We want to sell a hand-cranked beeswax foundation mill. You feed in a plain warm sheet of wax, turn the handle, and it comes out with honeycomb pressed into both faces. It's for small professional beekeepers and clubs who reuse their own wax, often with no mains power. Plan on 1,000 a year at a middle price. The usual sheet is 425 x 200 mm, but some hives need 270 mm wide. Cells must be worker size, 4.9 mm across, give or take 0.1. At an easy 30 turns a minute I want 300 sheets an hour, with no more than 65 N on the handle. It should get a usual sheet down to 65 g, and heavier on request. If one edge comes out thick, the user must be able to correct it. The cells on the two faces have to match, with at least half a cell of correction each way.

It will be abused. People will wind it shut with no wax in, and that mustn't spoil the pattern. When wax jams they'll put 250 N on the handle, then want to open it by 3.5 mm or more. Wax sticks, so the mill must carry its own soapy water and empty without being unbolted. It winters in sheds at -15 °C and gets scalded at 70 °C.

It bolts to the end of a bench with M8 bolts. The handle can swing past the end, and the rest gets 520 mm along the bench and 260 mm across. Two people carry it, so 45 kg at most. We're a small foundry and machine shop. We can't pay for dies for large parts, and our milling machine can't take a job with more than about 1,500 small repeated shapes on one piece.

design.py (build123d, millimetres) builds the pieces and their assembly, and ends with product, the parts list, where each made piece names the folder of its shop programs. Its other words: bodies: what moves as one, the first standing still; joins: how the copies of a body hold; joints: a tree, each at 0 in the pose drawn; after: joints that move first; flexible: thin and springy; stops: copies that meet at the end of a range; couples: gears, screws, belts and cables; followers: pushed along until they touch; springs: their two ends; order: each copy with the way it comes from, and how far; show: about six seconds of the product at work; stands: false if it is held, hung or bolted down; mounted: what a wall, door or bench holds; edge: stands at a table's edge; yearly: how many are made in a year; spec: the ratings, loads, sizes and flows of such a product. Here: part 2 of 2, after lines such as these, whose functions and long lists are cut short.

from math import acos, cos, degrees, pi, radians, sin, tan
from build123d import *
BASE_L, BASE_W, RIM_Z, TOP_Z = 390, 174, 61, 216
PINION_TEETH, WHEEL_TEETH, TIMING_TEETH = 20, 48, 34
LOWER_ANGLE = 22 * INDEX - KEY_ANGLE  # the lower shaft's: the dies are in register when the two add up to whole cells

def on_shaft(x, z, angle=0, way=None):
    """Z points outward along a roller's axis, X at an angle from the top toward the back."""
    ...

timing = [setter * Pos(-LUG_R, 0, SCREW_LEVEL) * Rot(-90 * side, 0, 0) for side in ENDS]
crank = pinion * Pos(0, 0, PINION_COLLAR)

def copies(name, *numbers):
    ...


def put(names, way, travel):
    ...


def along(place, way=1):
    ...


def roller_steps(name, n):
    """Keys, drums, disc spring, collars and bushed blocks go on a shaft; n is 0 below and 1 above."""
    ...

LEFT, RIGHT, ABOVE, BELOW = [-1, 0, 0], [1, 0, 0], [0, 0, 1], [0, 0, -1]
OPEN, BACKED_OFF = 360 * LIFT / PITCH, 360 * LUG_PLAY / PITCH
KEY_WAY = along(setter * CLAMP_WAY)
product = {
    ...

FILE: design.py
    "order": [
        {"put": ["Frame-1"]}, put("Drain plug-1", LEFT, 15), *roller_steps("Lower", 0), put("Spring-1, Spring-2", ABOVE, 110), *roller_steps("Upper", 1),
        put("Cap-1, Cap-2", ABOVE, 20), put(", ".join(copies("Cap bolt", 1, 2, 3, 4)), ABOVE, 40),
        *[step for k in (1, 2) for step in (
            {"group": f"gap set {k}", "steps": [{"put": [f"Gap screw-{k}"]}, put(f"Lock nut-{k}", BELOW, 40)]}, put(f"@gap set {k}", ABOVE, 40))],
        put("Key-1", Plane(on_shaft(0, 0, LOWER_ANGLE)).x_dir, 10), put("Fixed gear-1", RIGHT, 30), put("End washer-2", RIGHT, 10), put("End screw-2", RIGHT, 25),
        put("Drive key-1", KEY_WAY, 10), put("Large gear-1", LEFT, 30), put("End washer-3", LEFT, 10), put("End screw-3", LEFT, 25),
        {"group": "timing gear", "steps": [{"put": ["Adjustable gear-1"]}, put("Lug-1", RIGHT, 30)]}, put("@timing gear", RIGHT, 70),
        put("Key-2", KEY_WAY, 10), put("Setting block-1", RIGHT, 45), put("Clamp screw-1", KEY_WAY, 20),
        *[step for k, place in zip((1, 2), timing) for step in (
            {"group": f"timing set {k}", "steps": [{"put": [f"Timing screw-{k}"]}, put(f"Timing nut-{k}", along(place, -1), 30)]}, put(f"@timing set {k}", along(place), 25))],
        put("Left cover-1", LEFT, 90), put("Cover screw-1, Cover screw-2", LEFT, 25),
        {"group": "drive", "steps": [{"put": ["Pinion-1"]}, put("Pinion bush-1", RIGHT, 25), put("Pinion bush-2", LEFT, 25),
                                     put("Crank key-1", Plane(crank).x_dir, 10), put("Crank-1", LEFT, 35), put("Set screw-1", -Plane(crank).x_dir, 15)]},
        put("@drive", LEFT, 70), put("End washer-1", LEFT, 10), put("End screw-1", LEFT, 25), put("Grip-1", LEFT, 10), put("Spindle-1", LEFT, 120),
        put("Right cover-1", RIGHT, 90), put("Cover screw-3, Cover screw-4", RIGHT, 25),
    ],
    "followers": [{"joint": "gap", "between": ["Upper block-1", "Gap screw-1"], "toward": 1}],

    "show": [{"move": {"gap screw 1": OPEN / 2, "gap screw 2": OPEN / 2}, "seconds": 1}, {"move": {"gap screw 1": 0, "gap screw 2": 0}, "seconds": 1},
             {"move": {"crank": 864}, "seconds": 4.5, "steady": True}],
    "edge": [-1, 0, BASE_L / 2 + 5],  # bolted down at the end of a bench, so that the crank swings past it
    "stands": False, "mounted": ["Frame-1"],
    "spec": {"grams": 41000,
             "work": [{"drive": "crank", "by": "hand", "out": "upper roller", "travel": 360 * PINION_TEETH / WHEEL_TEETH, "newtons": 25000}],
             "loads": [{"joint": "upper roller", "newton_metres": 25}, {"on": "Roller drum-5", "newtons": 2000, "way": ABOVE},
                       {"on": "Roller drum-2", "newtons": 2000, "way": BELOW}, {"joint": "crank", "newtons": 250}]},
}
